I want a low TV cabinet for the customers who buy our old Provençal country look: painted cream, and it has to read as joinery, not as a flat box. Players and set-top boxes go in an open middle on two levels, so remotes work. Each end is closed storage behind a door. We'd make about 400 a year. It ships flat, and two people put it together at home with hand tools. With the doors shut I don't want to see a single fixing.

It must fit a 1.7 m stretch of wall, stand no higher than 700 mm and no deeper than 500 mm, and leave 80 mm underneath for a mop. The TV weighs up to 40 kg, and the top mustn't sag more than 3 mm under it. Each middle level needs a clear opening of at least 500 x 150 mm, with 330 mm of depth, and carries 10 kg with no more than 3 mm of sag. The end storage should take 10 kg on a shelf too. A moulded mains plug, 50 x 45 mm, has to pass out at the back from both player levels. Doors should open at least 90 degrees without rubbing on anything.

It lives indoors on a level floor, but people shove furniture: one foot catching on a rug edge should survive 300 N sideways. Standing free, with both doors open and 100 N down on the edge of one, it mustn't tip. Once installed, a 25 kg child hanging there mustn't bring it over either. Keep the whole thing under 60 kg, and aim for a works cost below €160. Materials, processes and suppliers are up to you.

**Design reasoning**

## What the limits leave

I set the cabinet at 1500 x 450 mm. The height adds up as 90 under the base, 22 base, 474 between base and top, and 22 top: 608 mm. In the middle, the 474 splits into a 30 mm lower rail, a 179 mm opening, a 22 mm shelf, a 169 mm opening and a 74 mm upper rail.

The loads that matter are 400 N on the top, 100 N on each shelf, 100 N down on an open door's edge, and 300 N sideways at one foot.

## Holding up the middle on four feet

The top rests on four uprights: two sides at 710 mm from the centre and two partitions at 300 mm. The feet stand at 716 mm, almost under the sides, so the partitions have nothing below them but boards.

With the TV mid-span, each partition brings down 200 N. A 22 mm MDF base alone (E about 2,500 N/mm², I = 450 x 22³/12 = 399,300 mm⁴) would drop there by 200 x 416² x (3 x 1432 − 4 x 416)/(6 x 2,500 x 399,300) ≈ 15 mm.

| Way to hold the partitions | Result |
|---|---|
| Thicker base | 1 mm of drop needs about 22 x ∛15 = 54 mm; that adds 16 kg and takes the cabinet to 68 kg |
| Two more feet | works, but adds half as many turned pieces again, and six feet must find the floor |
| **Back screwed to every upright** | a 3 mm sheet, needed anyway, becomes the web of a deep beam |

The third wins on mass and cost. Four screws go into each upright and two into the centre shelf. The back stiffens only the rear; at the front, a glued face frame does that job. A floor board, unbroken between the sides, lies under the partitions and adds to the base.

The top's own sag between partitions is 400 x 600³/(48 x 2,500 x 399,300) ≈ 1.8 mm.

## A front that looks like joinery

Hanging the doors straight on 15 mm sides would save wood, but it shows board edges and leaves the front edge soft. An 18 mm face frame covers the edges, carries the hinges and ties the uprights together.

Cut from one sheet, the frame would lose about 70% of its area as openings. I build it from sawn strips, dowelled and glued. A fluted pilaster, 50 x 25 mm, stands on each outer stile.

The doors are mitred frames round a 3 mm panel. A single routed board has fewer pieces, but a round cutter leaves rounded inner corners where a joiner's moulding meets in a sharp mitre. One section, 68 x 18 mm, serves all eight bars, so one set of cutters does both doors.

## A door that turns beside a pilaster

The shut door lies 4 mm from its pilaster. A butt hinge pivoting at the door's back edge would swing the 18 mm door sideways by its full thickness, so the gap would have to exceed 18 mm. A butt hinge at the front edge clears, but its knuckle shows.

A concealed cup hinge has its pin inside the door, 8 mm from the edge and 9.5 mm behind the front face. The pin is 12 mm from the pilaster, so 2.5 mm stays clear at 90°. It is tighter at the frame, 12.5 mm behind the pin: the door's square back corner swings past on a radius of √(8² + 8.5²) ≈ 11.7 mm, with 0.8 mm to spare. The hinge stops the door at 100°, and its spring holds it shut without a latch.

100 N on the open edge gives a couple of 100 x 352/250 ≈ 140 N at each hinge. The arm screws are 30 mm long because they go into an edge of MDF.

## Feet that come off for the carton

Each foot is turned beech on an M8 hanger bolt, screwed into a steel insert in the base until its 46 mm collar bears. 300 N caught 5 mm above the floor pulls on the insert with 300 x 85/23 ≈ 1,100 N. Shear round the 14 x 18 mm insert is 1,100/(π x 14 x 18) ≈ 1.4 MPa.

A small beech knee hooks under the collar and is screwed to the base, so the foot can't unscrew. I don't count on it for strength.

## Joints that stay out of sight

Screws through the top would show, so the top is drawn down by eight cams. Eight more hold the face frame. All sixteen sit in upright faces that look into the door bays. The centre shelf's screws enter from there too, and the base's screws from below. Dowels locate the boards and take shear.

## Pieces and processes

MDF for every board and bar keeps cost down: it needs no edging, takes a routed moulding and gets the same cream paint everywhere. Solid wood panels would have to be glued up first. Beech is kept for the feet and knees.

| Pieces | Material | Process | What it asks of the shape |
|---|---|---|---|
| Top, base | 22 mm MDF | CNC routed and bored | one moulding for both, from stock radii |
| Sides, partitions, floor, shelves | 15 mm MDF, but 22 mm for the centre shelf | sawn, bored where needed | stock drills, 3 mm left behind cam pockets |
| Rails, stiles | 18 mm MDF | sawn strips, bored | edges eased R1, 6 mm dowels |
| Pilasters | MDF | routed with a ball cutter | flutes run right through |
| Door bars | 18 mm MDF | routed, mitred, bored | one section |
| Door panels | 3 mm MDF | sawn | rectangles |
| Back | 3 mm MDF | routed | round-ended cable ways |
| Feet | beech | turned, then carved by ball cutter | coves to suit the tools |
| Knees | beech | sawn, coped, bored | 0.3 mm room to the foot |

Bought parts are hinges, drop pulls, cams and bolts, confirmat screws, dowels, shelf pins, inserts, hanger bolts, bumpers, wall straps, washers and small screws.

## Order of assembly

1. In the works: glue the doors and face frame, hang the doors, fit pulls and bumpers, drive the inserts and hanger bolts.
2. At home, upside down: screw the partitions to the centre shelf and lay the floor on their dowels.
3. Screw the sides to the base, lower it over the floor and drive the long screws into the partitions.
4. Fit the cams, push on the face frame and lock it. Add feet, then knees.
5. Turn the cabinet over. Fit the side shelves from behind, then slide the back into the base's groove and screw it on with the two straps.
6. Lower the top, lock its cams through the doors and screw the straps to the wall.

## Check against the brief

| Target | Verdict |
|---|---|
| 1.7 m wall, 700 high, 500 deep | met: 1500, 608 and about 451 mm over the pulls |
| 80 mm underneath | met: 90 mm between the feet; only the knees hang lower, by 25.5 mm, within 48 mm of each foot's axis |
| Top sags 3 mm at most under 40 kg | to be tested: the 1.8 mm is for a top that ends at the partitions, but it runs on to the sides, where cams hold it down. That puts a moment of 400 x 600²/16/(600/2 + 410/3) ≈ 20,600 N·mm over each partition, which takes off 20,600 x 600²/(8 x 2,500 x 399,300) ≈ 0.9 mm and leaves 0.9 mm. Creep in MDF indoors adds 2.25 times that, so a TV that stays put takes the board to about 2.9 mm. Slip in screws and dowels adds to this, and the 74 mm centre rail under the front edge takes some off; a loading test that lasts long enough to show how the creep goes on must settle it before release |
| Openings 500 x 150, 330 deep | met: 580 wide, 179 and 169 high, 375 deep |
| 10 kg on a level, 3 mm | met: when first loaded, the centre shelf sags 100 x 585³/(48 x 2,500 x 332,750) ≈ 0.5 mm, and floor and base together about 0.4 mm between the partitions; with creep these become about 1.6 and 1.3 mm. Creep is why the shelf is 22 mm thick: at 15 mm it would start at 1.6 mm and end at about 5 |
| 10 kg in end storage | met: about 0.5 mm of sag |
| Plug 50 x 45 | met: slots 100 x 60 above the shelf, 100 x 52 below it; top and base run 9 mm past the back without a notch, so cables that go straight up or down need the cabinet a little off the wall |
| Doors 90° | not shown yet: the hinge allows 100°, but the 0.8 mm at the frame must also take up paint, hinge play and setting; round the hinge stile's back edge, or prove the gap on a sample, before release |
| Foot, 300 N | to be tested: the insert's hold in MDF decides |
| No tipping at 100 N | met: 510 N of weight x 0.18 m / 0.36 m ≈ 255 N |
| 25 kg child | to be tested: 245 N is just at balance, so the straps take the jolt |
| Under 60 kg | met: 52 kg |
| Ships flat, hand tools | met: cams, screws and screw-in feet |
| No fixings seen | met with the doors shut and the back to the wall; the back's screws show from behind |
| €160 | not costed; MDF boards and bars, the single door section and four feet serve it, but boards, bought parts and works time have yet to be priced for 400 a year |

Three trade-offs remain. The back is structural, so a customer who leaves out its screws loses the stiffness; the assembly sheet must warn of it. The hinges hang on screws in MDF edges, and a 25 kg child on the open edge loads each hinge with 245 x 352/250 ≈ 345 N; a test must show that the arm screws hold this, or the stile needs a stronger fixing. The feet depend on inserts in MDF, and the knees only keep them from turning out.

design.py (build123d, millimetres) builds the pieces and their assembly, and ends with product, the parts list, where each made piece names the folder of its shop programs. Its other words: bodies: what moves as one, the first standing still; joins: how the copies of a body hold; joints: a tree, each at 0 in the pose drawn; holds_by: the pair that keeps a setting, or hand, or load; stops: copies that meet at the end of a range; order: each copy with the way it comes from, and how far; show: about six seconds of the product at work; carries: the load of its use; yearly: how many are made in a year; spec: the ratings, loads, sizes and flows of such a product; aside: pushed off its place meanwhile.

FILE: design.py
"""Two-door TV cabinet: a board carcass behind a face frame, with fluted pilasters, mitred doors and turned feet."""
from math import cos, radians, sin

from build123d import *


WIDTH, DEPTH = 1500, 450
SLAB, FRAME, SHEET = 22, 18, 3  # top and base; face frame and doors; back and door panels
BOARD = 15
FOOT_H, CLEAR_H = 90, 474  # under the base, and between base and top
DECK = FOOT_H + SLAB
ROUND_R, COVE_R, NOSE_R, NOSE_H = 10, 3, 2, 6  # moulding of top and base
EASE = 1  # the long edges of rails, stiles and the centre shelf are rounded

# Carcass: depths run from its front edge, heights from the deck
FRAME_Y = 45
CARCASS_Y = FRAME_Y + FRAME
BACK_Y = DEPTH - 12  # top and base run on past the back and its screw heads
CARCASS_D = BACK_Y - CARCASS_Y
SIDE_X, PARTITION_X = 710, 300
SHELF_L, SHELF_T, SHELF_Z = 2 * PARTITION_X - BOARD, 22, 220  # the centre shelf: at 15 mm it would creep past 3 mm of sag
INSIDE_L = 2 * SIDE_X - BOARD
FLOOR_L = INSIDE_L - 1  # the base's dowels place the sides, so the floor has play
BAY_X = (SIDE_X + PARTITION_X) / 2
BAY_SHELF_L, BAY_SHELF_D = SIDE_X - PARTITION_X - BOARD - 3.5, CARCASS_D - 4
BACK_GROOVE_W, BACK_GROOVE_DEPTH = 4, 8  # the back stands in grooves in top and base
BACK_L, BACK_H = 2 * SIDE_X + BOARD - 2, CLEAR_H + 2 * (BACK_GROOVE_DEPTH - 1)
BACK_GROOVE_L, BACK_GROOVE_Y = BACK_L + BACK_GROOVE_W + 1, BACK_Y + SHEET / 2
CABLE_W, CABLE_H, SHELF_CABLE_H = 100, 60, 52  # cable ways for a mains plug: behind the centre rail and the doors, and under the shelf
CABLE_WAYS = [(0, 395, CABLE_H), (-BAY_X, 70, CABLE_H), (BAY_X, 70, CABLE_H), (0, SHELF_Z - (SHELF_T + SHELF_CABLE_H) / 2, SHELF_CABLE_H)]

# Fittings, with the shelf pins on the 32 mm system
PITCH, SETBACK, FIX_IN = 32, 37, 85
FIX_Y = (FIX_IN, CARCASS_D - FIX_IN)
DOWEL_Y = (FIX_IN + PITCH, CARCASS_D - FIX_IN - 2 * PITCH)  # uneven, so that a board fits one way only
PIN_Y = (SETBACK, CARCASS_D - SETBACK)
PIN_Z = (SHELF_Z - PITCH, SHELF_Z, SHELF_Z + PITCH)
FRONT_CAM_Z, FRONT_DOWEL_Z = (88, 376), 232
DOWEL_D, DOWEL_L, DOWEL_IN = 6, 30, 10  # DOWEL_IN goes into a face, the rest into an edge
CAM_D, CAM_DEPTH, CAM_IN = 15, 12, 34  # standard pocket of a 15 mm cam
BOLT_D, BOLT_THREAD, BOLT_PILOT, BOLT_BORE = 6.3, 11, 5, 8
PIN_D, PIN_IN = 5, 8
SCREW_D, SCREW_HEAD_D, SCREW_CLEAR, SCREW_PILOT, SCREW_L, LONG_SCREW_L = 5, 8, 5.5, 3.6, 50, 70  # confirmats: blunt, so they don't wedge an edge open
BACK_SCREW_D, BACK_SCREW_L, BACK_HEAD_D, BACK_HEAD_H, BACK_CLEAR, BACK_PILOT = 3.5, 25, 6.6, 2.9, 4, 2.5
BACK_SCREW_Z, SHELF_SCREW_X = range(72, CLEAR_H, 110), (-100, 100)  # screwed to the uprights, the back carries the partitions to the sides
UPRIGHT_X = (-SIDE_X, SIDE_X, -PARTITION_X, PARTITION_X)
BACK_SCREWS = [(x, z) for x in UPRIGHT_X for z in BACK_SCREW_Z] + [(x, SHELF_Z) for x in SHELF_SCREW_X]
WASHER_D, WASHER_BORE, WASHER_T = 9, 4.3, 0.8
STRAP_L, STRAP_W, STRAP_T, STRAP_EYE = 200, 15, 1.2, 10  # wall straps against tipping, under each partition's top screw
STRAP_AT = [(x, BACK_SCREW_Z[-1]) for x in (-PARTITION_X, PARTITION_X)]

# Face frame
BAY_W, LOWER_H, CENTRE_H = 580, 30, 74
DOOR_W, DOOR_H = 360, 430
INNER_W, OUTER_W, HEAD_H, OVERLAY = 40, 66, 40, 12  # stiles and head rails run on behind the doors
OPENING = DOOR_W - 2 * OVERLAY
INNER_X = (BAY_W + INNER_W) / 2
DOOR_X = INNER_X + (INNER_W + OPENING) / 2
OUTER_X = DOOR_X + (OPENING + OUTER_W) / 2
FRAME_L = 2 * OUTER_X + OUTER_W
STILE_DOWEL_X = [x + s * w / 4 for x, w in ((INNER_X, INNER_W), (OUTER_X, OUTER_W)) for s in (-1, 1)]
CENTRE_DOWEL_Z, HEAD_DOWEL_Z = ([CLEAR_H - h / 4, CLEAR_H - 3 * h / 4] for h in (CENTRE_H, HEAD_H))
PILASTER_W, PILASTER_T, PILASTER_LAND = 50, 25, 5
PILASTER_X = (FRAME_L - PILASTER_W) / 2
PILASTER_R = ((PILASTER_W / 2) ** 2 + (PILASTER_T - PILASTER_LAND) ** 2) / (2 * (PILASTER_T - PILASTER_LAND))
FLUTE_D, FLUTE_DEPTH, FLUTE_ANGLES = 8, 2, (-63, -21, 21, 63)
PILASTER_DOWEL_Z = (147, CLEAR_H - 147)

# Door members lie face up: X along, Y in from the door's edge, Z up from its back
DOOR_Z, MEMBER_W = 350, 68
DOOR_GAP = 4  # between door and frame
OGEE_R, OGEE_COVE_R, OGEE_DROP = 5, 3, 2
QUIRK_Y, QUIRK_D = 50.5, 3
HOLLOW_Y, HOLLOW_R, HOLLOW_DEPTH = 65, 10, 6
DOOR_COVES = [(OGEE_R, OGEE_DROP, OGEE_COVE_R), (QUIRK_Y, QUIRK_D / 2, QUIRK_D / 2), (HOLLOW_Y, HOLLOW_DEPTH, HOLLOW_R)]
GROOVE_Z, GROOVE_W, GROOVE_DEPTH = 4.5, SHEET + 0.2, 8  # the panel is glued in
PANEL_W, PANEL_H = (size - 2 * (MEMBER_W - GROOVE_DEPTH) - 1.5 for size in (DOOR_W, DOOR_H))
MITRE_DOWEL_Y = (24, 44)
BUMPER_D, BUMPER_X = 8, 170

# Concealed face-frame hinge with the standard 35 mm cup and 45 x 9.5 screw pattern
HINGE_X = (-125, 125)
CUP_D, CUP_DEPTH, CUP_EDGE, CUP_SCREWS, CUP_SCREW_IN = 35, 12, 3, 45, 9.5
CUP_Y = CUP_EDGE + CUP_D / 2
PIVOT_Y, PIVOT_Z, PIVOT_D, SWING = 8, 8.5, 3, 100
ARM_W, ARM_T, ARM_REACH, WING_T = 12, 3, 16, 2
CUP_SCREW_D, CUP_SCREW_L, CUP_PILOT = 3.5, 16, 2.5
ARM_SCREW_D, ARM_SCREW_L, ARM_PILOT = 4, 30, 3  # long, as they go into an edge of MDF

# Drop pull, a catalogue fitting
PULL_Y, PULL_X = 26, 150  # in from the door's edge, and above its middle
ROSE_R, ROSE_T, STEM_R, KNOB_R, STANDOFF = 7, 2.5, 3.5, 6.5, 16
SLOT_W, SLOT_TOP, SLOT_FLOOR, LIFT = 4, 3, STANDOFF - 3.8, (-4, 100)  # the slot's ends stop the drop
PULL_SCREW_D, PULL_SCREW_L, PULL_THREAD = 4, 25, 9  # M4
EYE_R, EYE_D, TONGUE_T, TONGUE_L, PULL_PIN_D = 3.3, 3.2, 3.75, 7.5, 3
PEG_D, PEG_L, PEG_R = 2, 4, 5.5  # two pegs behind the rose keep it from turning

# Outlines: distance from the axis, height, and the radius that rounds the corner
DROP = [(0, -53, 0), (1.5, -53, 0), (5.5, -48.5, 10), (8.5, -33, 35), (EYE_R, -12, 20), (EYE_R, EYE_R, EYE_R - 0.1), (0, EYE_R, 0)]
FOOT = [(0, 0, 0), (11, 0, 0), (11, 5, 3), (16, 8, 5), (16, 16, 5), (11.5, 20, 3), (22, 42, 3), (24.5, 43.5, 1),
        (29, 53, 14), (27, 64, 8), (15, 68.5, 3), (15, 73, 3), (23, 76.5, 5), (23, FOOT_H, 0), (0, FOOT_H, 0)]
KNEE = [(12, FOOT_H, 0), (12, 64.5, 0), (28, 64.5, 0), (31, 77, 14), (48, 85, 0), (48, FOOT_H, 0)]
KNEE_GAP, KNEE_SCREW_R, KNEE_SEAT, KNEE_SEAT_D = 0.3, 35, 8, 7.5  # the knee is coped to the foot and screwed to the base
FOOT_X, FOOT_Y = 716, (45, DEPTH - 45)
FOOT_FLUTE_D, FOOT_FLUTES, LEAF_D, LEAVES = 5, 12, 3, 8
FOOT_FLUTE = [(0, 15.2, 24), (0, 21.1, 38.5)]  # paths of the carving ball: angle, radius, height
LEAF_EDGE, LEAF_RIB = [(1, 26.7, 47.5), (13, 28.6, 52.5), (21, 28.3, 59)], [(0, 29.1, 54), (0, 27.6, 62)]
HANGER_D, HANGER_L, HANGER_OUT, HANGER_PILOT = 8, 60, 17, 6  # each foot screws on by an M8 hanger bolt
INSERT_D, INSERT_L, INSERT_PILOT, INSERT_SUNK = 14, 18, 12, 0.5  # standard M8 screw-in insert in the base

X, Y, Z = Vector(1, 0, 0), Vector(0, 1, 0), Vector(0, 0, 1)
BOTH = (-1, 1)
ON_EDGE = (Align.CENTER, Align.MIN, Align.MIN)
UPRIGHT = (Align.CENTER, Align.CENTER, Align.MIN)


def facing(axis, points):
    """A place at each point, with its Z along the axis."""
    return [Plane(point, z_dir=axis).location for point in points]


CUP_SCREW_PLACES = facing(-Z, [(s * CUP_SCREWS / 2, CUP_Y + CUP_SCREW_IN, -WING_T) for s in BOTH])
ARM_SCREW_PLACES = facing(Y, [(s * PITCH / 2, OVERLAY + WING_T, -DOOR_GAP - FRAME / 2) for s in BOTH])


def bore(d, depth, axis, points):
    with Locations(*facing(axis, points)):
        Hole(d / 2, depth)


def screw_holes(depth, axis, points):
    with Locations(*facing(axis, points)):
        CounterSinkHole(SCREW_CLEAR / 2, SCREW_HEAD_D / 2 + 0.1, depth, 90)


def face_dowels(axis, points):
    bore(DOWEL_D, DOWEL_IN + 0.5, axis, points)


def edge_dowels(axis, points):
    bore(DOWEL_D, DOWEL_L - DOWEL_IN + 1, axis, points)


def back_pilots(points):
    bore(BACK_PILOT, BACK_SCREW_L - SHEET + 1, Y, points)


def eased(length, depth, height, along):
    """A board on its lower front edge, with its four long edges rounded."""
    with BuildPart(mode=Mode.PRIVATE) as board:
        Box(length, depth, height, align=ON_EDGE)
        fillet(board.edges().filter_by(along), EASE)
    return board.part


def pair(middle, width):
    """The two dowels across a frame joint."""
    return [middle + s * width / 4 for s in BOTH]


def outline(corners):
    """A face through the corners, each rounded by its own radius."""
    with BuildSketch(mode=Mode.PRIVATE) as shape:
        with BuildLine():
            Polyline([corner[:2] for corner in corners], close=True)
        make_face()
        for u, v, radius in corners:
            if radius:
                fillet(shape.vertices().sort_by_distance((u, v, 0))[0], radius)
    return shape.face()


def moulded_slab(inner_face):
    """The moulding runs along the front and both ends; the rear edge is plain. The face at that height is grooved for the back."""
    ledge = NOSE_H + NOSE_R
    neck = NOSE_R + COVE_R
    with BuildPart() as slab:
        for plane, length, mode in [(Plane.YZ.offset(-WIDTH / 2), DEPTH, Mode.ADD),
                                    (Plane((-WIDTH / 2, DEPTH, 0), X, -Y), WIDTH / 2, Mode.INTERSECT)]:
            with BuildSketch(plane):
                with BuildLine():
                    Polyline((neck + ROUND_R, SLAB), (length, SLAB), (length, 0), (0, 0), (0, NOSE_H))
                    RadiusArc((0, NOSE_H), (NOSE_R, ledge), NOSE_R)
                    RadiusArc((NOSE_R, ledge), (neck, ledge + COVE_R), -COVE_R)
                    Line((neck, ledge + COVE_R), (neck, SLAB - ROUND_R))
                    RadiusArc((neck, SLAB - ROUND_R), (neck + ROUND_R, SLAB), ROUND_R)
                make_face()
            extrude(amount=WIDTH, dir=plane.z_dir, mode=mode)
        mirror(about=Plane.YZ)
        with BuildSketch(Plane.XY.offset(inner_face)):
            with Locations((0, BACK_GROOVE_Y)):
                SlotOverall(BACK_GROOVE_L, BACK_GROOVE_W)
        extrude(amount=BACK_GROOVE_DEPTH, both=True, mode=Mode.SUBTRACT)
    return slab.part


def under(xs, ys, z):
    """Points on the lines of a left and a right upright."""
    return [(s * x, CARCASS_Y + y, z) for x in xs for s in BOTH for y in ys]


def feet(z, inward=0):
    return [(s * (FOOT_X - inward), y, z) for s in BOTH for y in FOOT_Y]


def make_top():
    with BuildPart() as top:
        add(moulded_slab(0))
        face_dowels(Z, under([SIDE_X, PARTITION_X], DOWEL_Y, 0))
        bore(BOLT_PILOT, BOLT_THREAD + 2, Z, under([SIDE_X, PARTITION_X], FIX_Y, 0))
    return top.part


def make_base():
    with BuildPart() as base:
        add(moulded_slab(SLAB))
        face_dowels(Z, under([SIDE_X], DOWEL_Y, SLAB))
        screw_holes(SLAB, -Z, under([SIDE_X, PARTITION_X], FIX_Y, 0))
        bore(INSERT_PILOT, INSERT_L + 1, Z, feet(0))
        bore(BACK_PILOT, BACK_SCREW_L - KNEE_SEAT + 1, Z, feet(0, KNEE_SCREW_R))
    return base.part


def make_floor():
    with BuildPart() as floor:
        Box(FLOOR_L, CARCASS_D, BOARD, align=ON_EDGE)
        face_dowels(Z, [(s * PARTITION_X, y, BOARD) for s in BOTH for y in DOWEL_Y])
        bore(SCREW_CLEAR, BOARD, Z, [(s * PARTITION_X, y, BOARD) for s in BOTH for y in FIX_Y])
    return floor.part


def upright(sole, face, screw_in):
    """A side or partition from the height of its sole to the top; cams and shelf pins go in from the face at x."""
    with BuildPart() as board:
        with Locations((0, 0, sole)):
            Box(BOARD, CARCASS_D, CLEAR_H - sole, align=ON_EDGE)
        bore(CAM_D, CAM_DEPTH, X, [(face, y, CLEAR_H - CAM_IN) for y in FIX_Y] + [(face, CAM_IN, z) for z in FRONT_CAM_Z])
        bore(BOLT_BORE, CAM_IN - 2, Z, [(0, y, CLEAR_H) for y in FIX_Y])
        bore(BOLT_BORE, CAM_IN - 2, Y, [(0, 0, z) for z in FRONT_CAM_Z])
        edge_dowels(Z, [(0, y, z) for y in DOWEL_Y for z in (sole, CLEAR_H)])
        edge_dowels(Y, [(0, 0, FRONT_DOWEL_Z)])
        bore(SCREW_PILOT, screw_in + 1, Z, [(0, y, sole) for y in FIX_Y])
        bore(PIN_D, PIN_IN + 1, X, [(face, y, z) for y in PIN_Y for z in PIN_Z])
        back_pilots([(0, CARCASS_D, z) for z in BACK_SCREW_Z])
    return board.part


def side(hand):
    return upright(0, -hand * BOARD / 2, SCREW_L - SLAB)


def partition(hand):
    hidden = hand * BOARD / 2
    with BuildPart() as board:
        add(upright(BOARD, hidden, LONG_SCREW_L - SLAB - BOARD))
        face_dowels(X, [(-hidden, y, SHELF_Z) for y in DOWEL_Y])
        screw_holes(BOARD, hand * X, [(hidden, y, SHELF_Z) for y in FIX_Y])
    return board.part


def make_left_side():
    return side(-1)


def make_right_side():
    return side(1)


def make_left_partition():
    return partition(-1)


def make_right_partition():
    return partition(1)


def make_centre_shelf():
    with BuildPart() as shelf:
        add(eased(SHELF_L, CARCASS_D, SHELF_T, Axis.X))
        edge_dowels(X, [(s * SHELF_L / 2, y, SHELF_T / 2) for s in BOTH for y in DOWEL_Y])
        bore(SCREW_PILOT, SCREW_L - BOARD + 1, X, [(s * SHELF_L / 2, y, SHELF_T / 2) for s in BOTH for y in FIX_Y])
        back_pilots([(x, CARCASS_D, SHELF_T / 2) for x in SHELF_SCREW_X])
    return shelf.part


def make_bay_shelf():
    with BuildPart() as shelf:
        Box(BAY_SHELF_L, BAY_SHELF_D, BOARD, align=ON_EDGE)
    return shelf.part


def make_back():
    with BuildPart() as back:
        with BuildSketch(Plane.XZ):
            with Locations((0, CLEAR_H / 2)):
                Rectangle(BACK_L, BACK_H)
            for x, z, height in CABLE_WAYS:
                with Locations((x, z)):
                    SlotOverall(CABLE_W, height, mode=Mode.SUBTRACT)
        extrude(amount=-SHEET)
        bore(BACK_CLEAR, SHEET, Y, [(x, 0, z) for x, z in BACK_SCREWS])
    return back.part


def make_lower_rail():
    with BuildPart() as rail:
        add(eased(FRAME_L, FRAME, LOWER_H, Axis.X))
        face_dowels(Z, [(s * x, FRAME / 2, LOWER_H) for s in BOTH for x in STILE_DOWEL_X])
    return rail.part


def upper_rail(length, height):
    with BuildPart() as rail:
        add(eased(length, FRAME, height, Axis.X))
        edge_dowels(X, [(s * length / 2, FRAME / 2, z) for s in BOTH for z in pair(height / 2, height)])
    return rail.part


def make_centre_rail():
    return upper_rail(BAY_W, CENTRE_H)


def make_head_rail():
    return upper_rail(OPENING, HEAD_H)


def stile(width, upright_x, door_edge):
    """A stile of the face frame, with the holes for the upright behind it and for the head rail at its door edge."""
    with BuildPart() as bar:
        with Locations((0, 0, LOWER_H)):
            add(eased(width, FRAME, CLEAR_H - LOWER_H, Axis.Z))
        edge_dowels(Z, [(x, FRAME / 2, LOWER_H) for x in pair(0, width)])
        face_dowels(X, [(door_edge, FRAME / 2, z) for z in HEAD_DOWEL_Z])
        face_dowels(Y, [(upright_x, FRAME, FRONT_DOWEL_Z)])
        bore(BOLT_PILOT, BOLT_THREAD + 2, Y, [(upright_x, FRAME, z) for z in FRONT_CAM_Z])
    return bar.part


def inner_stile(hand):
    edge = hand * INNER_W / 2
    with BuildPart() as bar:
        add(stile(INNER_W, hand * (PARTITION_X - INNER_X), edge))
        face_dowels(X, [(-edge, FRAME / 2, z) for z in CENTRE_DOWEL_Z])
    return bar.part


def outer_stile(hand):
    edge = -hand * OUTER_W / 2
    with BuildPart() as bar:
        add(stile(OUTER_W, hand * (SIDE_X - OUTER_X), edge))
        face_dowels(Y, [(hand * (PILASTER_X - OUTER_X), 0, z) for z in PILASTER_DOWEL_Z])
        bore(ARM_PILOT, ARM_SCREW_L - WING_T + 1, X, [(edge, FRAME / 2, DOOR_Z - DECK + x + s * PITCH / 2) for x in HINGE_X for s in BOTH])
    return bar.part


def make_left_inner_stile():
    return inner_stile(-1)


def make_right_inner_stile():
    return inner_stile(1)


def make_left_outer_stile():
    return outer_stile(-1)


def make_right_outer_stile():
    return outer_stile(1)


def on_crown(angle, out):
    """A point of the pilaster's section, so far outside its arched face."""
    return (PILASTER_R + out) * sin(radians(angle)), PILASTER_T - PILASTER_R + (PILASTER_R + out) * cos(radians(angle))


def make_pilaster():
    half = PILASTER_W / 2
    with BuildPart() as pilaster:
        with BuildSketch(Plane.YZ):
            with BuildLine():
                Polyline((-half, PILASTER_LAND), (-half, 0), (half, 0), (half, PILASTER_LAND))
                ThreePointArc((half, PILASTER_LAND), (0, PILASTER_T), (-half, PILASTER_LAND))
            make_face()
            with Locations([on_crown(angle, FLUTE_D / 2 - FLUTE_DEPTH) for angle in FLUTE_ANGLES]):
                SlotCenterPoint((0, FLUTE_D), (0, 0), FLUTE_D, mode=Mode.SUBTRACT)
        extrude(amount=CLEAR_H)
        edge_dowels(Z, [(x, 0, 0) for x in PILASTER_DOWEL_Z])
    return pilaster.part


def mitre_dowels(length, end):
    """The axis and the places of the two dowels in one mitre."""
    return Vector(end, 1, 0), [(end * (length / 2 - y), y, FRAME / 2) for y in MITRE_DOWEL_Y]


def door_member(length):
    with BuildPart() as member:
        with BuildSketch(Plane.YZ):
            with BuildLine():
                shoulder = FRAME - OGEE_DROP
                Polyline((OGEE_R, shoulder), (OGEE_R, FRAME), (HOLLOW_Y, FRAME), (HOLLOW_Y, FRAME - HOLLOW_DEPTH),
                         (MEMBER_W, FRAME - HOLLOW_DEPTH), (MEMBER_W, 0), (0, 0), (0, shoulder - OGEE_R))
                RadiusArc((0, shoulder - OGEE_R), (OGEE_R, shoulder), OGEE_R)
            make_face()
            for y, depth, radius in DOOR_COVES:
                with Locations((y, FRAME - depth + radius)):
                    Circle(radius, mode=Mode.SUBTRACT)
            with Locations((MEMBER_W, GROOVE_Z + GROOVE_W / 2)):
                Rectangle(2 * GROOVE_DEPTH, GROOVE_W, mode=Mode.SUBTRACT)
        extrude(amount=length / 2, both=True)
        for end in BOTH:
            axis, points = mitre_dowels(length, end)
            split(bisect_by=Plane(points[0], z_dir=axis), keep=Keep.BOTTOM)
            bore(DOWEL_D, DOWEL_L / 2 + 1, axis, points)
    return member.part


def make_door_rail():
    return door_member(DOOR_W)


def make_hinge_stile():
    with BuildPart() as member:
        add(door_member(DOOR_H))
        bore(CUP_D, CUP_DEPTH, Z, [(x, CUP_Y, 0) for x in HINGE_X])
        bore(CUP_PILOT, CUP_SCREW_L - WING_T + 0.5, Z, [(x + s * CUP_SCREWS / 2, CUP_Y + CUP_SCREW_IN, 0) for x in HINGE_X for s in BOTH])
    return member.part

def pull_stile(hand):
    with BuildPart() as member:
        add(door_member(DOOR_H))
        bore(PULL_SCREW_D + 0.5, FRAME, Z, [(-hand * PULL_X, PULL_Y, FRAME)])
        bore(PEG_D + 0.2, PEG_L + 1, Z, [(-hand * PULL_X + s * PEG_R, PULL_Y, FRAME) for s in BOTH])
    return member.part


def make_left_pull_stile():
    return pull_stile(-1)


def make_right_pull_stile():
    return pull_stile(1)


def make_door_panel():
    with BuildPart() as panel:
        Box(PANEL_W, PANEL_H, SHEET, align=UPRIGHT)
    return panel.part

def carving():
    """The ball's diameter and path for each cut: the flutes down the cone, and both edges and the rib of each leaf on the bulb."""
    cuts = [(FOOT_FLUTE_D, FOOT_FLUTE, k * 360 / FOOT_FLUTES, 1) for k in range(FOOT_FLUTES)]
    cuts += [(LEAF_D, path, (k + 0.5) * 360 / LEAVES, s) for k in range(LEAVES) for path, s in ((LEAF_EDGE, -1), (LEAF_RIB, 1), (LEAF_EDGE, 1))]
    return [(d, [Vector(r, 0, z).rotate(Axis.Z, turn + s * angle) for angle, r, z in path]) for d, path, turn, s in cuts]


def gouge(d, start, end):
    """What the ball sweeps between two points."""
    with BuildPart(mode=Mode.PRIVATE) as cut:
        with BuildSketch():
            SlotCenterToCenter((end - start).length + 0.3, d)
            split(bisect_by=Plane.XZ)
        revolve(axis=Axis.X)
    return Plane((start + end) / 2, end - start, (end - start).cross(Z)).location * cut.part


def make_foot():
    with BuildPart() as foot:
        with BuildSketch(Plane.XZ):
            add(outline(FOOT))
        revolve(axis=Axis.Z)
        bore(HANGER_PILOT, HANGER_L - HANGER_OUT + 2, Z, [(0, 0, FOOT_H)])
        add([gouge(d, *leg) for d, path in carving() for leg in zip(path, path[1:])], mode=Mode.SUBTRACT)
    return foot.part


def make_knee():
    # It reaches into the foot's neck, so the foot can't unscrew
    with BuildPart() as knee:
        with BuildSketch(Plane.XZ):
            add(outline(KNEE))
        extrude(amount=BOARD / 2, both=True)
        with BuildSketch(Plane.XZ):
            add(outline(FOOT))
            offset(amount=KNEE_GAP, kind=Kind.INTERSECTION)
            split(bisect_by=Plane.YZ)
        revolve(axis=Axis.Z, mode=Mode.SUBTRACT)
        bore(BACK_CLEAR, KNEE_SEAT, Z, [(KNEE_SCREW_R, 0, FOOT_H)])
        with Locations((KNEE_SCREW_R, 0, 0)):
            Cylinder(KNEE_SEAT_D / 2, FOOT_H - KNEE_SEAT, align=UPRIGHT, mode=Mode.SUBTRACT)
    return knee.part


# Bought parts
def make_pull_post():
    with BuildPart() as post:
        with BuildSketch(Plane.XZ) as shape:
            Rectangle(2 * ROSE_R, ROSE_T, align=(Align.CENTER, Align.MIN))
            Rectangle(2 * STEM_R, STANDOFF, align=(Align.CENTER, Align.MIN))
            with Locations((0, STANDOFF)):
                Circle(KNOB_R)
            split(bisect_by=Plane.YZ)
            fillet([v for v in shape.vertices() if abs(v.X - STEM_R) < 0.01], 2)
            fillet(shape.vertices().sort_by_distance((ROSE_R, ROSE_T, 0))[0], 1)
        revolve(axis=Axis.Z)
        with BuildSketch(Plane.XY.offset(SLOT_FLOOR)):
            SlotCenterPoint((0, -KNOB_R), (0, SLOT_TOP), SLOT_W)
        extrude(amount=2 * KNOB_R, mode=Mode.SUBTRACT)
        with Locations((0, 0, STANDOFF)):
            Cylinder(PULL_PIN_D / 2, 2 * KNOB_R, rotation=(0, 90, 0))
        with Locations([(0, s * PEG_R, -PEG_L) for s in BOTH]):
            Cylinder(PEG_D / 2, PEG_L, align=UPRIGHT)
        bore(PULL_SCREW_D, PULL_THREAD, Z, [(0, 0, 0)])
    return post.part


def make_pull_drop():
    with BuildPart() as drop:
        with BuildSketch(Plane.XZ):
            add(outline(DROP))
        revolve(axis=Axis.Z)
        with Locations([(s * (TONGUE_T / 2 + EYE_R), 0, 0) for s in BOTH]):
            Box(2 * EYE_R, 4 * EYE_R, 2 * TONGUE_L, mode=Mode.SUBTRACT)
        bore(EYE_D, EYE_R, X, [(0, 0, 0)])
    return drop.part


def turned(*steps):
    """A round part along Z from steps of diameter, from and to."""
    with BuildPart() as part:
        for d, z0, z1 in steps:
            with Locations((0, 0, min(z0, z1))):
                Cylinder(d / 2, abs(z1 - z0), align=UPRIGHT)
    return part.part


def make_dowel():
    # Drawn plain, without the flutes that grip its hole
    with BuildPart() as dowel:
        add(turned((DOWEL_D - 0.05, -DOWEL_IN, DOWEL_L - DOWEL_IN)))
        chamfer(dowel.edges().filter_by(GeomType.CIRCLE), 0.8)
    return dowel.part


def make_wood_screw(d, length):
    with BuildPart() as screw:
        with BuildSketch(Plane.XZ):
            Polygon((0, 0), (0, -length), (d / 2, 1.2 * d - length), (d / 2, -d / 2), (d, 0), align=None)
        revolve(axis=Axis.Z)
        for turn in (0, 90):
            Box(d, d / 5, d / 2, rotation=(0, 0, turn), mode=Mode.SUBTRACT)
    return screw.part


def make_confirmat(length):
    with BuildPart() as screw:
        with BuildSketch(Plane.XZ):
            Polygon((0, 0), (0, -length), (SCREW_PILOT / 2 - 0.1, -length), (SCREW_D / 2, 1 - length),
                    (SCREW_D / 2, (SCREW_D - SCREW_HEAD_D) / 2), (SCREW_HEAD_D / 2, 0), align=None)
        revolve(axis=Axis.Z)
        with BuildSketch():
            RegularPolygon(1.5, 6, major_radius=False)
        extrude(amount=-3, mode=Mode.SUBTRACT)
    return screw.part


def ring(d, hole, length):
    with BuildPart() as part:
        Cylinder(d / 2, length, align=UPRIGHT)
        Hole(hole / 2)
    return part.part


def make_wall_strap():
    """As it hangs until its lower eye is screwed to the wall."""
    with BuildPart() as strap:
        run = [(0, STRAP_EYE), (0, -STRAP_EYE), (5, -4 * STRAP_EYE), (5, STRAP_EYE - STRAP_L)]
        with BuildSketch(Plane.YZ):
            Polygon(*run, *[(y + STRAP_T, z) for y, z in run[::-1]], align=None)
        extrude(amount=STRAP_W / 2, both=True)
        bore(BACK_CLEAR, STRAP_W, Y, [(0, 0, 0), (0, 0, 2 * STRAP_EYE - STRAP_L)])
    return strap.part


def make_cam_bolt():
    with BuildPart() as bolt:
        add(turned((BOLT_D, -BOLT_THREAD, 0), (BOLT_BORE - 0.3, 0, CAM_IN - 8), (3.4, CAM_IN - 8, CAM_IN)))
        with Locations((0, 0, CAM_IN)):
            Sphere(3.25)
    return bolt.part


def make_cam():
    """Locked, with the bolt's neck along +X; half a turn brings the opening at -X round to it."""
    # The spiral wall that draws the bolt in is drawn round
    with BuildPart() as cam:
        add(turned((CAM_D - 0.1, BOARD / 2 - CAM_DEPTH, BOARD / 2 - 0.2)))
        with BuildSketch(Plane.XY.offset(3.3)):
            SlotCenterPoint((-CAM_D, 0), (0, 0), 6.55)
        extrude(amount=-CAM_DEPTH, mode=Mode.SUBTRACT)
        with Locations((0, -1.75, 0)):
            Box(CAM_D, CAM_D, 3.5, align=(Align.CENTER, Align.MIN, Align.CENTER), mode=Mode.SUBTRACT)
        with Locations((0, 0, BOARD / 2)):
            Box(9, 1.4, 4.4, mode=Mode.SUBTRACT)
    return cam.part


def make_shelf_pin():
    """The shelf's end, in front of its collar, keeps it in its hole."""
    return turned((PIN_D - 0.05, -PIN_IN, PIN_IN + 1), (PIN_D + 4, 0, 1))


def make_pan_screw(d, length, head_d, head_h):
    with BuildPart() as screw:
        add(turned((d, -length, 0), (head_d, 0, head_h)))
        fillet(screw.edges().sort_by(Axis.Z)[-1], head_h / 2)
    return screw.part


def make_hinge_cup():
    # Its leaf spring and the cam that the spring presses on are not drawn
    with BuildPart() as cup:
        with Locations((0, CUP_Y, 0)):
            Cylinder(CUP_D / 2 - 0.2, CUP_DEPTH - 0.1, align=UPRIGHT)
        with BuildSketch():
            with Locations((0, CUP_Y + CUP_SCREW_IN)):
                SlotCenterToCenter(CUP_SCREWS, 16)
        extrude(amount=-WING_T)
        with Locations((0, PIVOT_Y - ARM_T, PIVOT_Z + 2.7)):
            Box(ARM_W + 0.2, ARM_REACH + 2 * ARM_T, 2 * CUP_DEPTH, align=(Align.CENTER, Align.MIN, Align.MAX), mode=Mode.SUBTRACT)
        bore(PIVOT_D + 0.05, ARM_W / 2 + 2.5, X, [(0, PIVOT_Y, PIVOT_Z)])
        with Locations(*CUP_SCREW_PLACES):
            CounterSinkHole(CUP_SCREW_D / 2 + 0.2, CUP_SCREW_D, WING_T, 90)
    return cup.part


def make_hinge_arm():
    # The slots and the screw by which a door is set in line are not drawn
    knee_y, front, back = PIVOT_Y + ARM_REACH, -DOOR_GAP - 1, 1 - DOOR_GAP - FRAME
    with BuildPart() as arm:
        with BuildSketch(Plane.YZ):
            Polygon((PIVOT_Y, PIVOT_Z + ARM_T / 2), (PIVOT_Y, PIVOT_Z - ARM_T / 2), (knee_y - ARM_T, PIVOT_Z - ARM_T / 2),
                    (knee_y - ARM_T, front), (OVERLAY, front), (OVERLAY, back), (knee_y, back), (knee_y, PIVOT_Z + ARM_T / 2), align=None)
            with Locations((PIVOT_Y, PIVOT_Z)):
                Circle(2.5)
        extrude(amount=ARM_W / 2, both=True)
        with Locations((0, PIVOT_Y, PIVOT_Z)):
            Cylinder(PIVOT_D / 2, ARM_W + 4.5, rotation=(0, 90, 0))
        with BuildSketch(Plane.XZ.offset(-OVERLAY)):
            with Locations((0, (front + back) / 2)):
                SlotCenterToCenter(PITCH, front - back)
        extrude(amount=-WING_T)
        with Locations(*ARM_SCREW_PLACES):
            CounterSinkHole(ARM_SCREW_D / 2 + 0.2, ARM_SCREW_D, WING_T, 90)
    return arm.part


# Places in the cabinet, left before right
TOP_Z = DECK + CLEAR_H
BAY_FACES = [(x, X if x in (-SIDE_X, PARTITION_X) else -X) for x in UPRIGHT_X]  # each upright, and the way it faces its door's bay
DOORS = [Plane((s * DOOR_X, FRAME_Y - DOOR_GAP, DOOR_Z), X, -Y).location for s in BOTH]
DOOR_RAILS = [door * Rot(0, 0, turn) * Pos(0, -DOOR_H / 2) for door in DOORS for turn in (0, 180)]
HINGE_STILES, PULL_STILES = ([door * Rot(0, 0, way * s * 90) * Pos(0, -DOOR_W / 2) for s, door in zip(BOTH, DOORS)] for way in (1, -1))
HINGES = [place * Pos(x, 0) for place in HINGE_STILES for x in HINGE_X]
PULLS = [door * Pos(s * (PULL_Y - DOOR_W / 2), PULL_X) for s, door in zip(BOTH, DOORS)]
PULL_PIVOTS = [(place * Pos(0, 0, FRAME + STANDOFF)).position for place in PULLS]
CAMS = [Plane((x, CARCASS_Y + y, TOP_Z - CAM_IN), Z, way) for x, way in BAY_FACES for y in FIX_Y]
CAMS += [Plane((x, CARCASS_Y + CAM_IN, DECK + z), -Y, way) for x, way in BAY_FACES for z in FRONT_CAM_Z]


def crosswise(x, way, points):
    """Places at -x and +x that point outward (way 1) or inward (way -1)."""
    return [place for s in BOTH for place in facing(way * s * X, [(s * x, y, z) for y, z in points])]


if __name__ == "__main__":
    dowel, cam, bolt, shelf_pin = make_dowel(), make_cam(), make_cam_bolt(), make_shelf_pin()
    foot, knee, pilaster, head_rail, bay_shelf = make_foot(), make_knee(), make_pilaster(), make_head_rail(), make_bay_shelf()
    door_rail, hinge_stile, panel, post, drop = make_door_rail(), make_hinge_stile(), make_door_panel(), make_pull_post(), make_pull_drop()
    cup, arm = make_hinge_cup(), make_hinge_arm()
    screw, long_screw = make_confirmat(SCREW_L), make_confirmat(LONG_SCREW_L)
    cup_screw, arm_screw = make_wood_screw(CUP_SCREW_D, CUP_SCREW_L), make_wood_screw(ARM_SCREW_D, ARM_SCREW_L)
    pull_screw, back_screw = make_pan_screw(PULL_SCREW_D, PULL_SCREW_L, 8, 3.1), make_pan_screw(BACK_SCREW_D, BACK_SCREW_L, BACK_HEAD_D, BACK_HEAD_H)
    hanger, insert = turned((HANGER_D, HANGER_OUT - HANGER_L, HANGER_OUT)), ring(INSERT_D, HANGER_D, INSERT_L)
    washer, strap, bumper = ring(WASHER_D, WASHER_BORE, WASHER_T), make_wall_strap(), turned((BUMPER_D, -DOOR_GAP, 0))
    mid = FRAME_Y + FRAME / 2
    assembly = Compound(children=[
        Pos(0, 0, FOOT_H) * make_base(),  # Base-1
        Pos(0, 0, TOP_Z) * make_top(),  # Top-1
        Pos(0, CARCASS_Y, DECK) * make_floor(),  # Floor-1
        Pos(-SIDE_X, CARCASS_Y, DECK) * make_left_side(),  # Left side-1
        Pos(SIDE_X, CARCASS_Y, DECK) * make_right_side(),  # Right side-1
        Pos(-PARTITION_X, CARCASS_Y, DECK) * make_left_partition(),  # Left partition-1
        Pos(PARTITION_X, CARCASS_Y, DECK) * make_right_partition(),  # Right partition-1
        Pos(0, CARCASS_Y, DECK + SHELF_Z - SHELF_T / 2) * make_centre_shelf(),  # Centre shelf-1
        *[Pos(s * BAY_X, CARCASS_Y + 2, DECK + SHELF_Z + PIN_D / 2) * bay_shelf for s in BOTH],  # Bay shelf
        Pos(0, BACK_Y, DECK) * make_back(),  # Back-1
        Pos(0, FRAME_Y, DECK) * make_lower_rail(),  # Lower rail-1
        Pos(0, FRAME_Y, TOP_Z - CENTRE_H) * make_centre_rail(),  # Centre rail-1
        *[Pos(s * DOOR_X, FRAME_Y, TOP_Z - HEAD_H) * head_rail for s in BOTH],  # Head rail
        Pos(-INNER_X, FRAME_Y, DECK) * make_left_inner_stile(),  # Left inner stile-1
        Pos(INNER_X, FRAME_Y, DECK) * make_right_inner_stile(),  # Right inner stile-1
        Pos(-OUTER_X, FRAME_Y, DECK) * make_left_outer_stile(),  # Left outer stile-1
        Pos(OUTER_X, FRAME_Y, DECK) * make_right_outer_stile(),  # Right outer stile-1
        *[Plane((s * PILASTER_X, FRAME_Y, DECK), Z, -Y).location * pilaster for s in BOTH],  # Pilaster
        *[Pos(point) * foot for point in feet(0)],  # Foot
        *[Pos(x, y) * Rot(0, 0, 180 * (x > 0)) * knee for x, y, _ in feet(0)],  # Knee
        *[Pos(point) * hanger for point in feet(FOOT_H)],  # Hanger bolt
        *[Pos(point) * insert for point in feet(FOOT_H + INSERT_SUNK)],  # Foot insert
        *[place * back_screw for place in facing(-Z, feet(FOOT_H - KNEE_SEAT, KNEE_SCREW_R))],  # Knee screw
        *[place * door_rail for place in DOOR_RAILS],  # Door rail
        *[place * hinge_stile for place in HINGE_STILES],  # Hinge stile
        PULL_STILES[0] * make_left_pull_stile(),  # Left pull stile-1
        PULL_STILES[1] * make_right_pull_stile(),  # Right pull stile-1
        *[door * Pos(0, 0, GROOVE_Z) * panel for door in DOORS],  # Door panel
        *[place * Pos(0, 0, FRAME) * post for place in PULLS],  # Pull post
        *[Pos(point) * drop for point in PULL_PIVOTS],  # Pull drop
        *[place * Pos(0, 0, -WASHER_T) * washer for place in PULLS],  # Washer
        *[place * Pos(0, 0, -WASHER_T) * Rot(180, 0, 0) * pull_screw for place in PULLS],  # Pull screw
        *[place * Pos(s * BUMPER_X, OVERLAY / 2) * bumper for place in PULL_STILES for s in BOTH],  # Bumper
        *[place * cup for place in HINGES],  # Hinge cup
        *[place * arm for place in HINGES],  # Hinge arm
        *[hinge * place * cup_screw for hinge in HINGES for place in CUP_SCREW_PLACES],  # Cup screw
        *[hinge * place * arm_screw for hinge in HINGES for place in ARM_SCREW_PLACES],  # Arm screw
        *[rail * place * Pos(0, 0, DOWEL_IN - DOWEL_L / 2) * dowel for rail in DOOR_RAILS for end in BOTH for place in facing(*mitre_dowels(DOOR_W, end))],  # Mitre dowel
        *[place * dowel for place in crosswise(BAY_W / 2, -1, [(mid, DECK + z) for z in CENTRE_DOWEL_Z])],  # Frame dowel
        *[place * dowel for way in (1, -1) for place in crosswise(DOOR_X - way * OPENING / 2, way, [(mid, DECK + z) for z in HEAD_DOWEL_Z])],  # Frame dowel
        *[place * dowel for place in facing(Z, [(s * x, mid, DECK + LOWER_H) for s in BOTH for x in STILE_DOWEL_X])],  # Frame dowel
        *[place * dowel for place in facing(-Y, [(s * PILASTER_X, FRAME_Y, DECK + z) for s in BOTH for z in PILASTER_DOWEL_Z])],  # Frame dowel
        *[place * dowel for place in crosswise(SHELF_L / 2, -1, [(CARCASS_Y + y, DECK + SHELF_Z) for y in DOWEL_Y])],  # Dowel
        *[place * dowel for place in facing(Z, under([PARTITION_X], DOWEL_Y, DECK + BOARD))],  # Dowel
        *[place * dowel for place in facing(Z, under([SIDE_X], DOWEL_Y, DECK))],  # Dowel
        *[place * dowel for place in facing(Y, [(x, CARCASS_Y, DECK + FRONT_DOWEL_Z) for x in UPRIGHT_X])],  # Dowel
        *[place * dowel for place in facing(-Z, under([SIDE_X, PARTITION_X], DOWEL_Y, TOP_Z))],  # Dowel
        *[plane.location * cam for plane in CAMS],  # Cam
        *[Plane(plane.origin + CAM_IN * plane.x_dir, z_dir=-plane.x_dir).location * bolt for plane in CAMS],  # Cam bolt
        *[place * screw for place in crosswise(PARTITION_X + BOARD / 2, 1, [(CARCASS_Y + y, DECK + SHELF_Z) for y in FIX_Y])],  # Screw
        *[place * screw for place in facing(-Z, under([SIDE_X], FIX_Y, FOOT_H))],  # Screw
        *[place * long_screw for place in facing(-Z, under([PARTITION_X], FIX_Y, FOOT_H))],  # Long screw
        *[place * shelf_pin for x, way in BAY_FACES for place in facing(way, [way * BOARD / 2 + (x, CARCASS_Y + y, DECK + SHELF_Z) for y in PIN_Y])],  # Shelf pin
        *[Pos(x, BACK_Y + SHEET, DECK + z) * strap for x, z in STRAP_AT],  # Wall strap
        *[place * washer for place in facing(Y, [(x, BACK_Y + SHEET + STRAP_T, DECK + z) for x, z in STRAP_AT])],  # Washer
        *[place * back_screw for place in facing(Y, [(x, BACK_Y + SHEET + (STRAP_T + WASHER_T) * ((x, z) in STRAP_AT), DECK + z) for x, z in BACK_SCREWS])],  # Back screw
    ])


def copies(name, first, last=None):
    return [f"{name}-{k}" for k in range(first, (last or first) + 1)]


def put(names, way=None, travel=50):
    return {"put": names, "from": tuple(way), "travel": travel} if way else {"put": names}


def from_both_ends(name, first, each, travel=50):
    """So many copies from the left, then as many from the right."""
    return [put(copies(name, first + k * each, first + (k + 1) * each - 1), s * X, travel) for k, s in enumerate(BOTH)]


def door(k):
    """The left (0) or right (1) door: its copies, its glued joints and the steps that build it."""
    hand, s = ("Left", "Right")[k], BOTH[k]
    low, high = copies("Door rail", 2 * k + 1, 2 * k + 2)
    left, right = [f"Hinge stile-{k + 1}", f"{hand} pull stile-1"][::-s]
    mitres = [(low, left), (low, right), (high, right), (high, left)]
    dowels = [copies("Mitre dowel", 8 * k + n, 8 * k + n + 1) for n in (1, 3, 5, 7)]
    panel, post, drop, washer, screw = (f"{name}-{k + 1}" for name in ("Door panel", "Pull post", "Pull drop", "Washer", "Pull screw"))
    cups, arms, bumpers = (copies(name, 2 * k + 1, 2 * k + 2) for name in ("Hinge cup", "Hinge arm", "Bumper"))
    screws = copies("Cup screw", 4 * k + 1, 4 * k + 4)
    joins = [[a, b, "glue"] for a, b in mitres] + [[d, member, "glue"] for both, two in zip(mitres, dowels) for member in both for d in two]
    joins += [[panel, member, "glue"] for member in (low, high, left, right)] + [[bumper, f"{hand} pull stile-1", "glue"] for bumper in bumpers]
    steps = [put([low]), put(dowels[1], X + Z), put([right], X + Z), put([panel], Z - X, 500), put(dowels[0] + dowels[2], Z - X),
             {"group": f"{hand} corner", "steps": [put([high]), put(dowels[3], -X - Z), put([left], -X - Z)]}, put([f"@{hand} corner"], Z - X, 80),
             *[put(list(hinge), Y) for hinge in zip(cups, arms)], put(screws, Y), put(bumpers, Y),
             put([post, drop], -Y), put([washer], Y), put([screw], Y)]
    return [low, high, left, right, panel, post, washer, screw, *cups, *screws, *bumpers, *sum(dowels, [])], joins, steps

LEFT, RIGHT = door(0), door(1)
INNER, OUTER = ([f"{hand} {name} stile-1" for hand in ("Left", "Right")] for name in ("inner", "outer"))
HEADS, PILASTERS = copies("Head rail", 1, 2), copies("Pilaster", 1, 2)
FRAME_JOINTS = [*zip(INNER, ["Centre rail-1"] * 2), *zip(INNER, HEADS), *zip(OUTER, HEADS),
                *[("Lower rail-1", name) for both in zip(INNER, OUTER) for name in both], *zip(OUTER, PILASTERS)]
OPEN_CAMS = [(f"Cam-{k + 1}", tuple(plane.z_dir * 8)) for k, plane in enumerate(CAMS)]  # the top's eight, then the face frame's
STRAP_SCREWS = [f"Back screw-{BACK_SCREWS.index(point) + 1}" for point in STRAP_AT]
CREAM = "#efe3cd paint"

MDF = ["Base", "Top", "Floor", "Left side", "Right side", "Left partition", "Right partition", "Centre shelf", "Bay shelf", "Back",
       "Lower rail", "Centre rail", "Head rail", "Left inner stile", "Right inner stile", "Left outer stile", "Right outer stile", "Pilaster",
       "Door rail", "Hinge stile", "Left pull stile", "Right pull stile", "Door panel"]


def made(names, material, finish):
    return {name: {"folder": name.lower().replace(" ", "_"), "material": material, "finish": finish} for name in names}


def thread(d, pitch, start, end, male=True):
    """Along Z; with a negative pitch it cuts its own way."""
    return {"male": male, "d": d, "pitch": pitch, "from": [0, 0, start], "to": [0, 0, end]}


STEEL = {"material": "cold-heading steel C10C", "finish": "zinc steel"}
PULL = {"bought": "antique teardrop pendant pull, M4, with two locating pegs", "material": "zinc", "finish": "#4a3718 paint"}

product = {
    "name": "Two-door TV cabinet",
    "yearly": 400,
    "pieces": {
        **made(MDF, "MDF", CREAM), **made(["Foot", "Knee"], "beech", CREAM),
        "Pull post": PULL | {"threads": [thread(PULL_SCREW_D, 0.7, 0, PULL_THREAD, male=False)]},
        "Pull drop": PULL,
        **{name: {"bought": "fluted beech dowel 6 x 30", "material": "beech", "finish": "beech"} for name in ("Dowel", "Frame dowel", "Mitre dowel")},
        **{name: {"bought": "self-closing concealed face-frame hinge, 35 mm cup, 100 degrees", "material": "steel DC01", "finish": "nickel"} for name in ("Hinge cup", "Hinge arm")},
        "Cup screw": {"bought": f"WOOD {CUP_SCREW_D}x{CUP_SCREW_L}"},
        "Arm screw": {"bought": f"WOOD {ARM_SCREW_D}x{ARM_SCREW_L}"},
        **{name: {"bought": f"confirmat connector screw {SCREW_D} x {length}", **STEEL, "threads": [thread(SCREW_D, -2.2, -2 * SCREW_D, -length)]}
           for name, length in (("Screw", SCREW_L), ("Long screw", LONG_SCREW_L))},
        "Hanger bolt": {"bought": f"hanger bolt M{HANGER_D} x {HANGER_L}", **STEEL,
                        "threads": [thread(HANGER_D, 1.25, 0, HANGER_OUT), thread(HANGER_D, -3.6, 0, HANGER_OUT - HANGER_L)]},
        "Foot insert": {"bought": f"screw-in threaded insert for wood M{HANGER_D} x {INSERT_L}", **STEEL,
                        "threads": [thread(HANGER_D, 1.25, 0, INSERT_L, male=False), thread(INSERT_D, -3.5, 0, INSERT_L)]},
        "Pull screw": {"bought": f"ISO7045 M4x{PULL_SCREW_L}"},
        "Washer": {"bought": "ISO7089 M4"},
        "Wall strap": {"bought": f"anti-tip furniture strap {STRAP_L} x {STRAP_W}", "material": "PA6", "finish": "white plastic"},
        "Shelf pin": {"bought": "plug-in shelf support 5 mm with collar", "material": "cold-heading steel C10C", "finish": "nickel"},
        "Bumper": {"bought": f"FOOT {BUMPER_D}x{DOOR_GAP}"},
        **{name: {"bought": f"TAPPING {BACK_SCREW_D}x{BACK_SCREW_L}"} for name in ("Back screw", "Knee screw")},
        "Cam": {"bought": "furniture connector cam 15 x 12", "material": "zinc", "finish": "zinc"},
        "Cam bolt": {"bought": "furniture connector bolt 34 mm", **STEEL, "threads": [thread(BOLT_D, -2, 0, -BOLT_THREAD)]},
    },
    "bodies": {"carcass": ["Base-1"], "left door": LEFT[0], "right door": RIGHT[0], "left drop": ["Pull drop-1"], "right drop": ["Pull drop-2"]},
    # The carcass comes apart: its dowels are dry, and the cams clamp top and face frame to the uprights without a listed join
    "joins": [*LEFT[1], *RIGHT[1], *[[a, b, "glue"] for a, b in FRAME_JOINTS],
              *[[d, name, "glue"] for k, both in enumerate(FRAME_JOINTS) for name in both for d in copies("Frame dowel", 2 * k + 1, 2 * k + 2)],
              *[[f"Bay shelf-{k // 2 % 2 + 1}", f"Shelf pin-{k + 1}", "rests"] for k in range(8)]],
    # The hinge's spring holds a door only shut, over the last 20 degrees or so; further open it swings freely
    "joints": [joint for k, (hand, s) in enumerate(zip(("left", "right"), BOTH)) for joint in [
        {"name": f"{hand} door", "type": "hinge", "on": "carcass", "moves": f"{hand} door", "at": tuple((HINGE_STILES[k] * Pos(0, PIVOT_Y, PIVOT_Z)).position),
         "axis": [0, 0, s], "range": [0, SWING], "holds_by": [f"Hinge cup-{2 * k + 1}", f"Hinge arm-{2 * k + 1}"]},
        {"name": f"{hand} drop", "type": "hinge", "on": f"{hand} door", "moves": f"{hand} drop", "at": tuple(PULL_PIVOTS[k]),
         "axis": [-1, 0, 0], "range": LIFT, "holds_by": "hand"}]],
    "stops": [stop for k, hand in enumerate(("left", "right")) for stop in [
        {"joint": f"{hand} door", "at": 0, "between": [f"Bumper-{2 * k + 1}", INNER[k]]},
        {"joint": f"{hand} door", "at": SWING, "between": [f"Hinge cup-{2 * k + 1}", f"Hinge arm-{2 * k + 1}"]},
        {"joint": f"{hand} drop", "at": LIFT[1], "between": [f"Pull drop-{k + 1}", f"Pull post-{k + 1}"]}]],
    "order": [
        # Upside down, on the top edges of the uprights, so that the screws through the base are driven from above
        put(["Centre shelf-1"]), *from_both_ends("Dowel", 1, 2), put(["Left partition-1"], -X), put(["Right partition-1"], X),
        *from_both_ends("Screw", 1, 2, 60), put(copies("Dowel", 5, 8), -Z), put(["Floor-1"], -Z),
        {"group": "base and sides", "steps": [
            put(["Base-1"]), put(copies("Foot insert", 1, 4), -Z), put(copies("Dowel", 9, 12), Z),
            put(["Left side-1"], Z), put(copies("Screw", 5, 6), -Z, 60), put(["Right side-1"], Z), put(copies("Screw", 7, 8), -Z, 60)]},
        put(["@base and sides"], -Z, 520), put(copies("Long screw", 1, 4), -Z, 80), put(copies("Dowel", 13, 16), -Y),
        *[put([f"Cam-{k + 1}"], plane.z_dir, 20) for k, plane in enumerate(CAMS)],
        # The face frame comes from the works glued up, with its doors hung
        {"group": "face frame", "steps": [
            put(["Centre rail-1"]), *from_both_ends("Frame dowel", 1, 2), put(INNER[:1], -X), put(INNER[1:], X),
            *from_both_ends("Frame dowel", 5, 2), *from_both_ends("Head rail", 1, 1),
            *from_both_ends("Frame dowel", 9, 2), put(OUTER[:1], -X), put(OUTER[1:], X),
            put(copies("Frame dowel", 13, 20), -Z), put(["Lower rail-1"], -Z), put(copies("Frame dowel", 21, 24), -Y), put(PILASTERS, -Y),
            {"group": "left door", "steps": LEFT[2]}, put(["@left door"], -Y, 80), put(copies("Arm screw", 1, 4), X),
            {"group": "right door", "steps": RIGHT[2]}, put(["@right door"], -Y, 80), put(copies("Arm screw", 5, 8), -X),
            put(copies("Cam bolt", 9, 16), Y)]},
        put(["@face frame"], -Y, 120) | {"aside": dict(OPEN_CAMS[8:])},
        *[step for k in range(1, 5) for step in (
            {"group": f"foot {k}", "steps": [put([f"Foot-{k}"]), put([f"Hanger bolt-{k}"], Z)]}, put([f"@foot {k}"], -Z))],
        put(copies("Knee", 1, 2), X), put(copies("Knee", 3, 4), -X), put(copies("Knee screw", 1, 4), -Z),
        # Turned over, on its feet
        *[put(copies("Shelf pin", 2 * k + 1, 2 * k + 2), way, 20) for k, (x, way) in enumerate(BAY_FACES)],
        put(copies("Bay shelf", 1, 2), Y, DEPTH), put(["Back-1"], Z, 520),
        put([name for name in copies("Back screw", 1, len(BACK_SCREWS)) if name not in STRAP_SCREWS], Y),
        put(copies("Wall strap", 1, 2), Y), put(copies("Washer", 3, 4), Y), put(STRAP_SCREWS, Y), put(copies("Dowel", 17, 24), Z),
        {"group": "top", "steps": [put(["Top-1"]), put(copies("Cam bolt", 1, 8), -Z)]}, put(["@top"], Z) | {"aside": dict(OPEN_CAMS[:8])}],
    "show": [{"move": {"left drop": 60, "right drop": 60}, "seconds": 0.8}, {"move": {"left door": SWING, "right door": SWING}, "seconds": 2},
             {"move": {"left drop": 0, "right drop": 0}, "seconds": 1}, {"move": {"left door": 0, "right door": 0}, "seconds": 2}],
    "carries": [{"on": ["Top-1"], "newtons": 400}, {"on": ["Centre shelf-1"], "newtons": 100}, {"on": ["Bay shelf-1"], "newtons": 100}],
    "spec": {"size": [WIDTH, DEPTH, TOP_Z + SLAB], "grams": 52000,
             "loads": [{"on": "Left pull stile-1", "newtons": 100, "way": [0, 0, -1]},
                       {"on": "Foot-1", "newtons": 300, "way": [1, 0, 0], "at": feet(5)[0]}]},  # a toe that catches as the cabinet is shoved
}
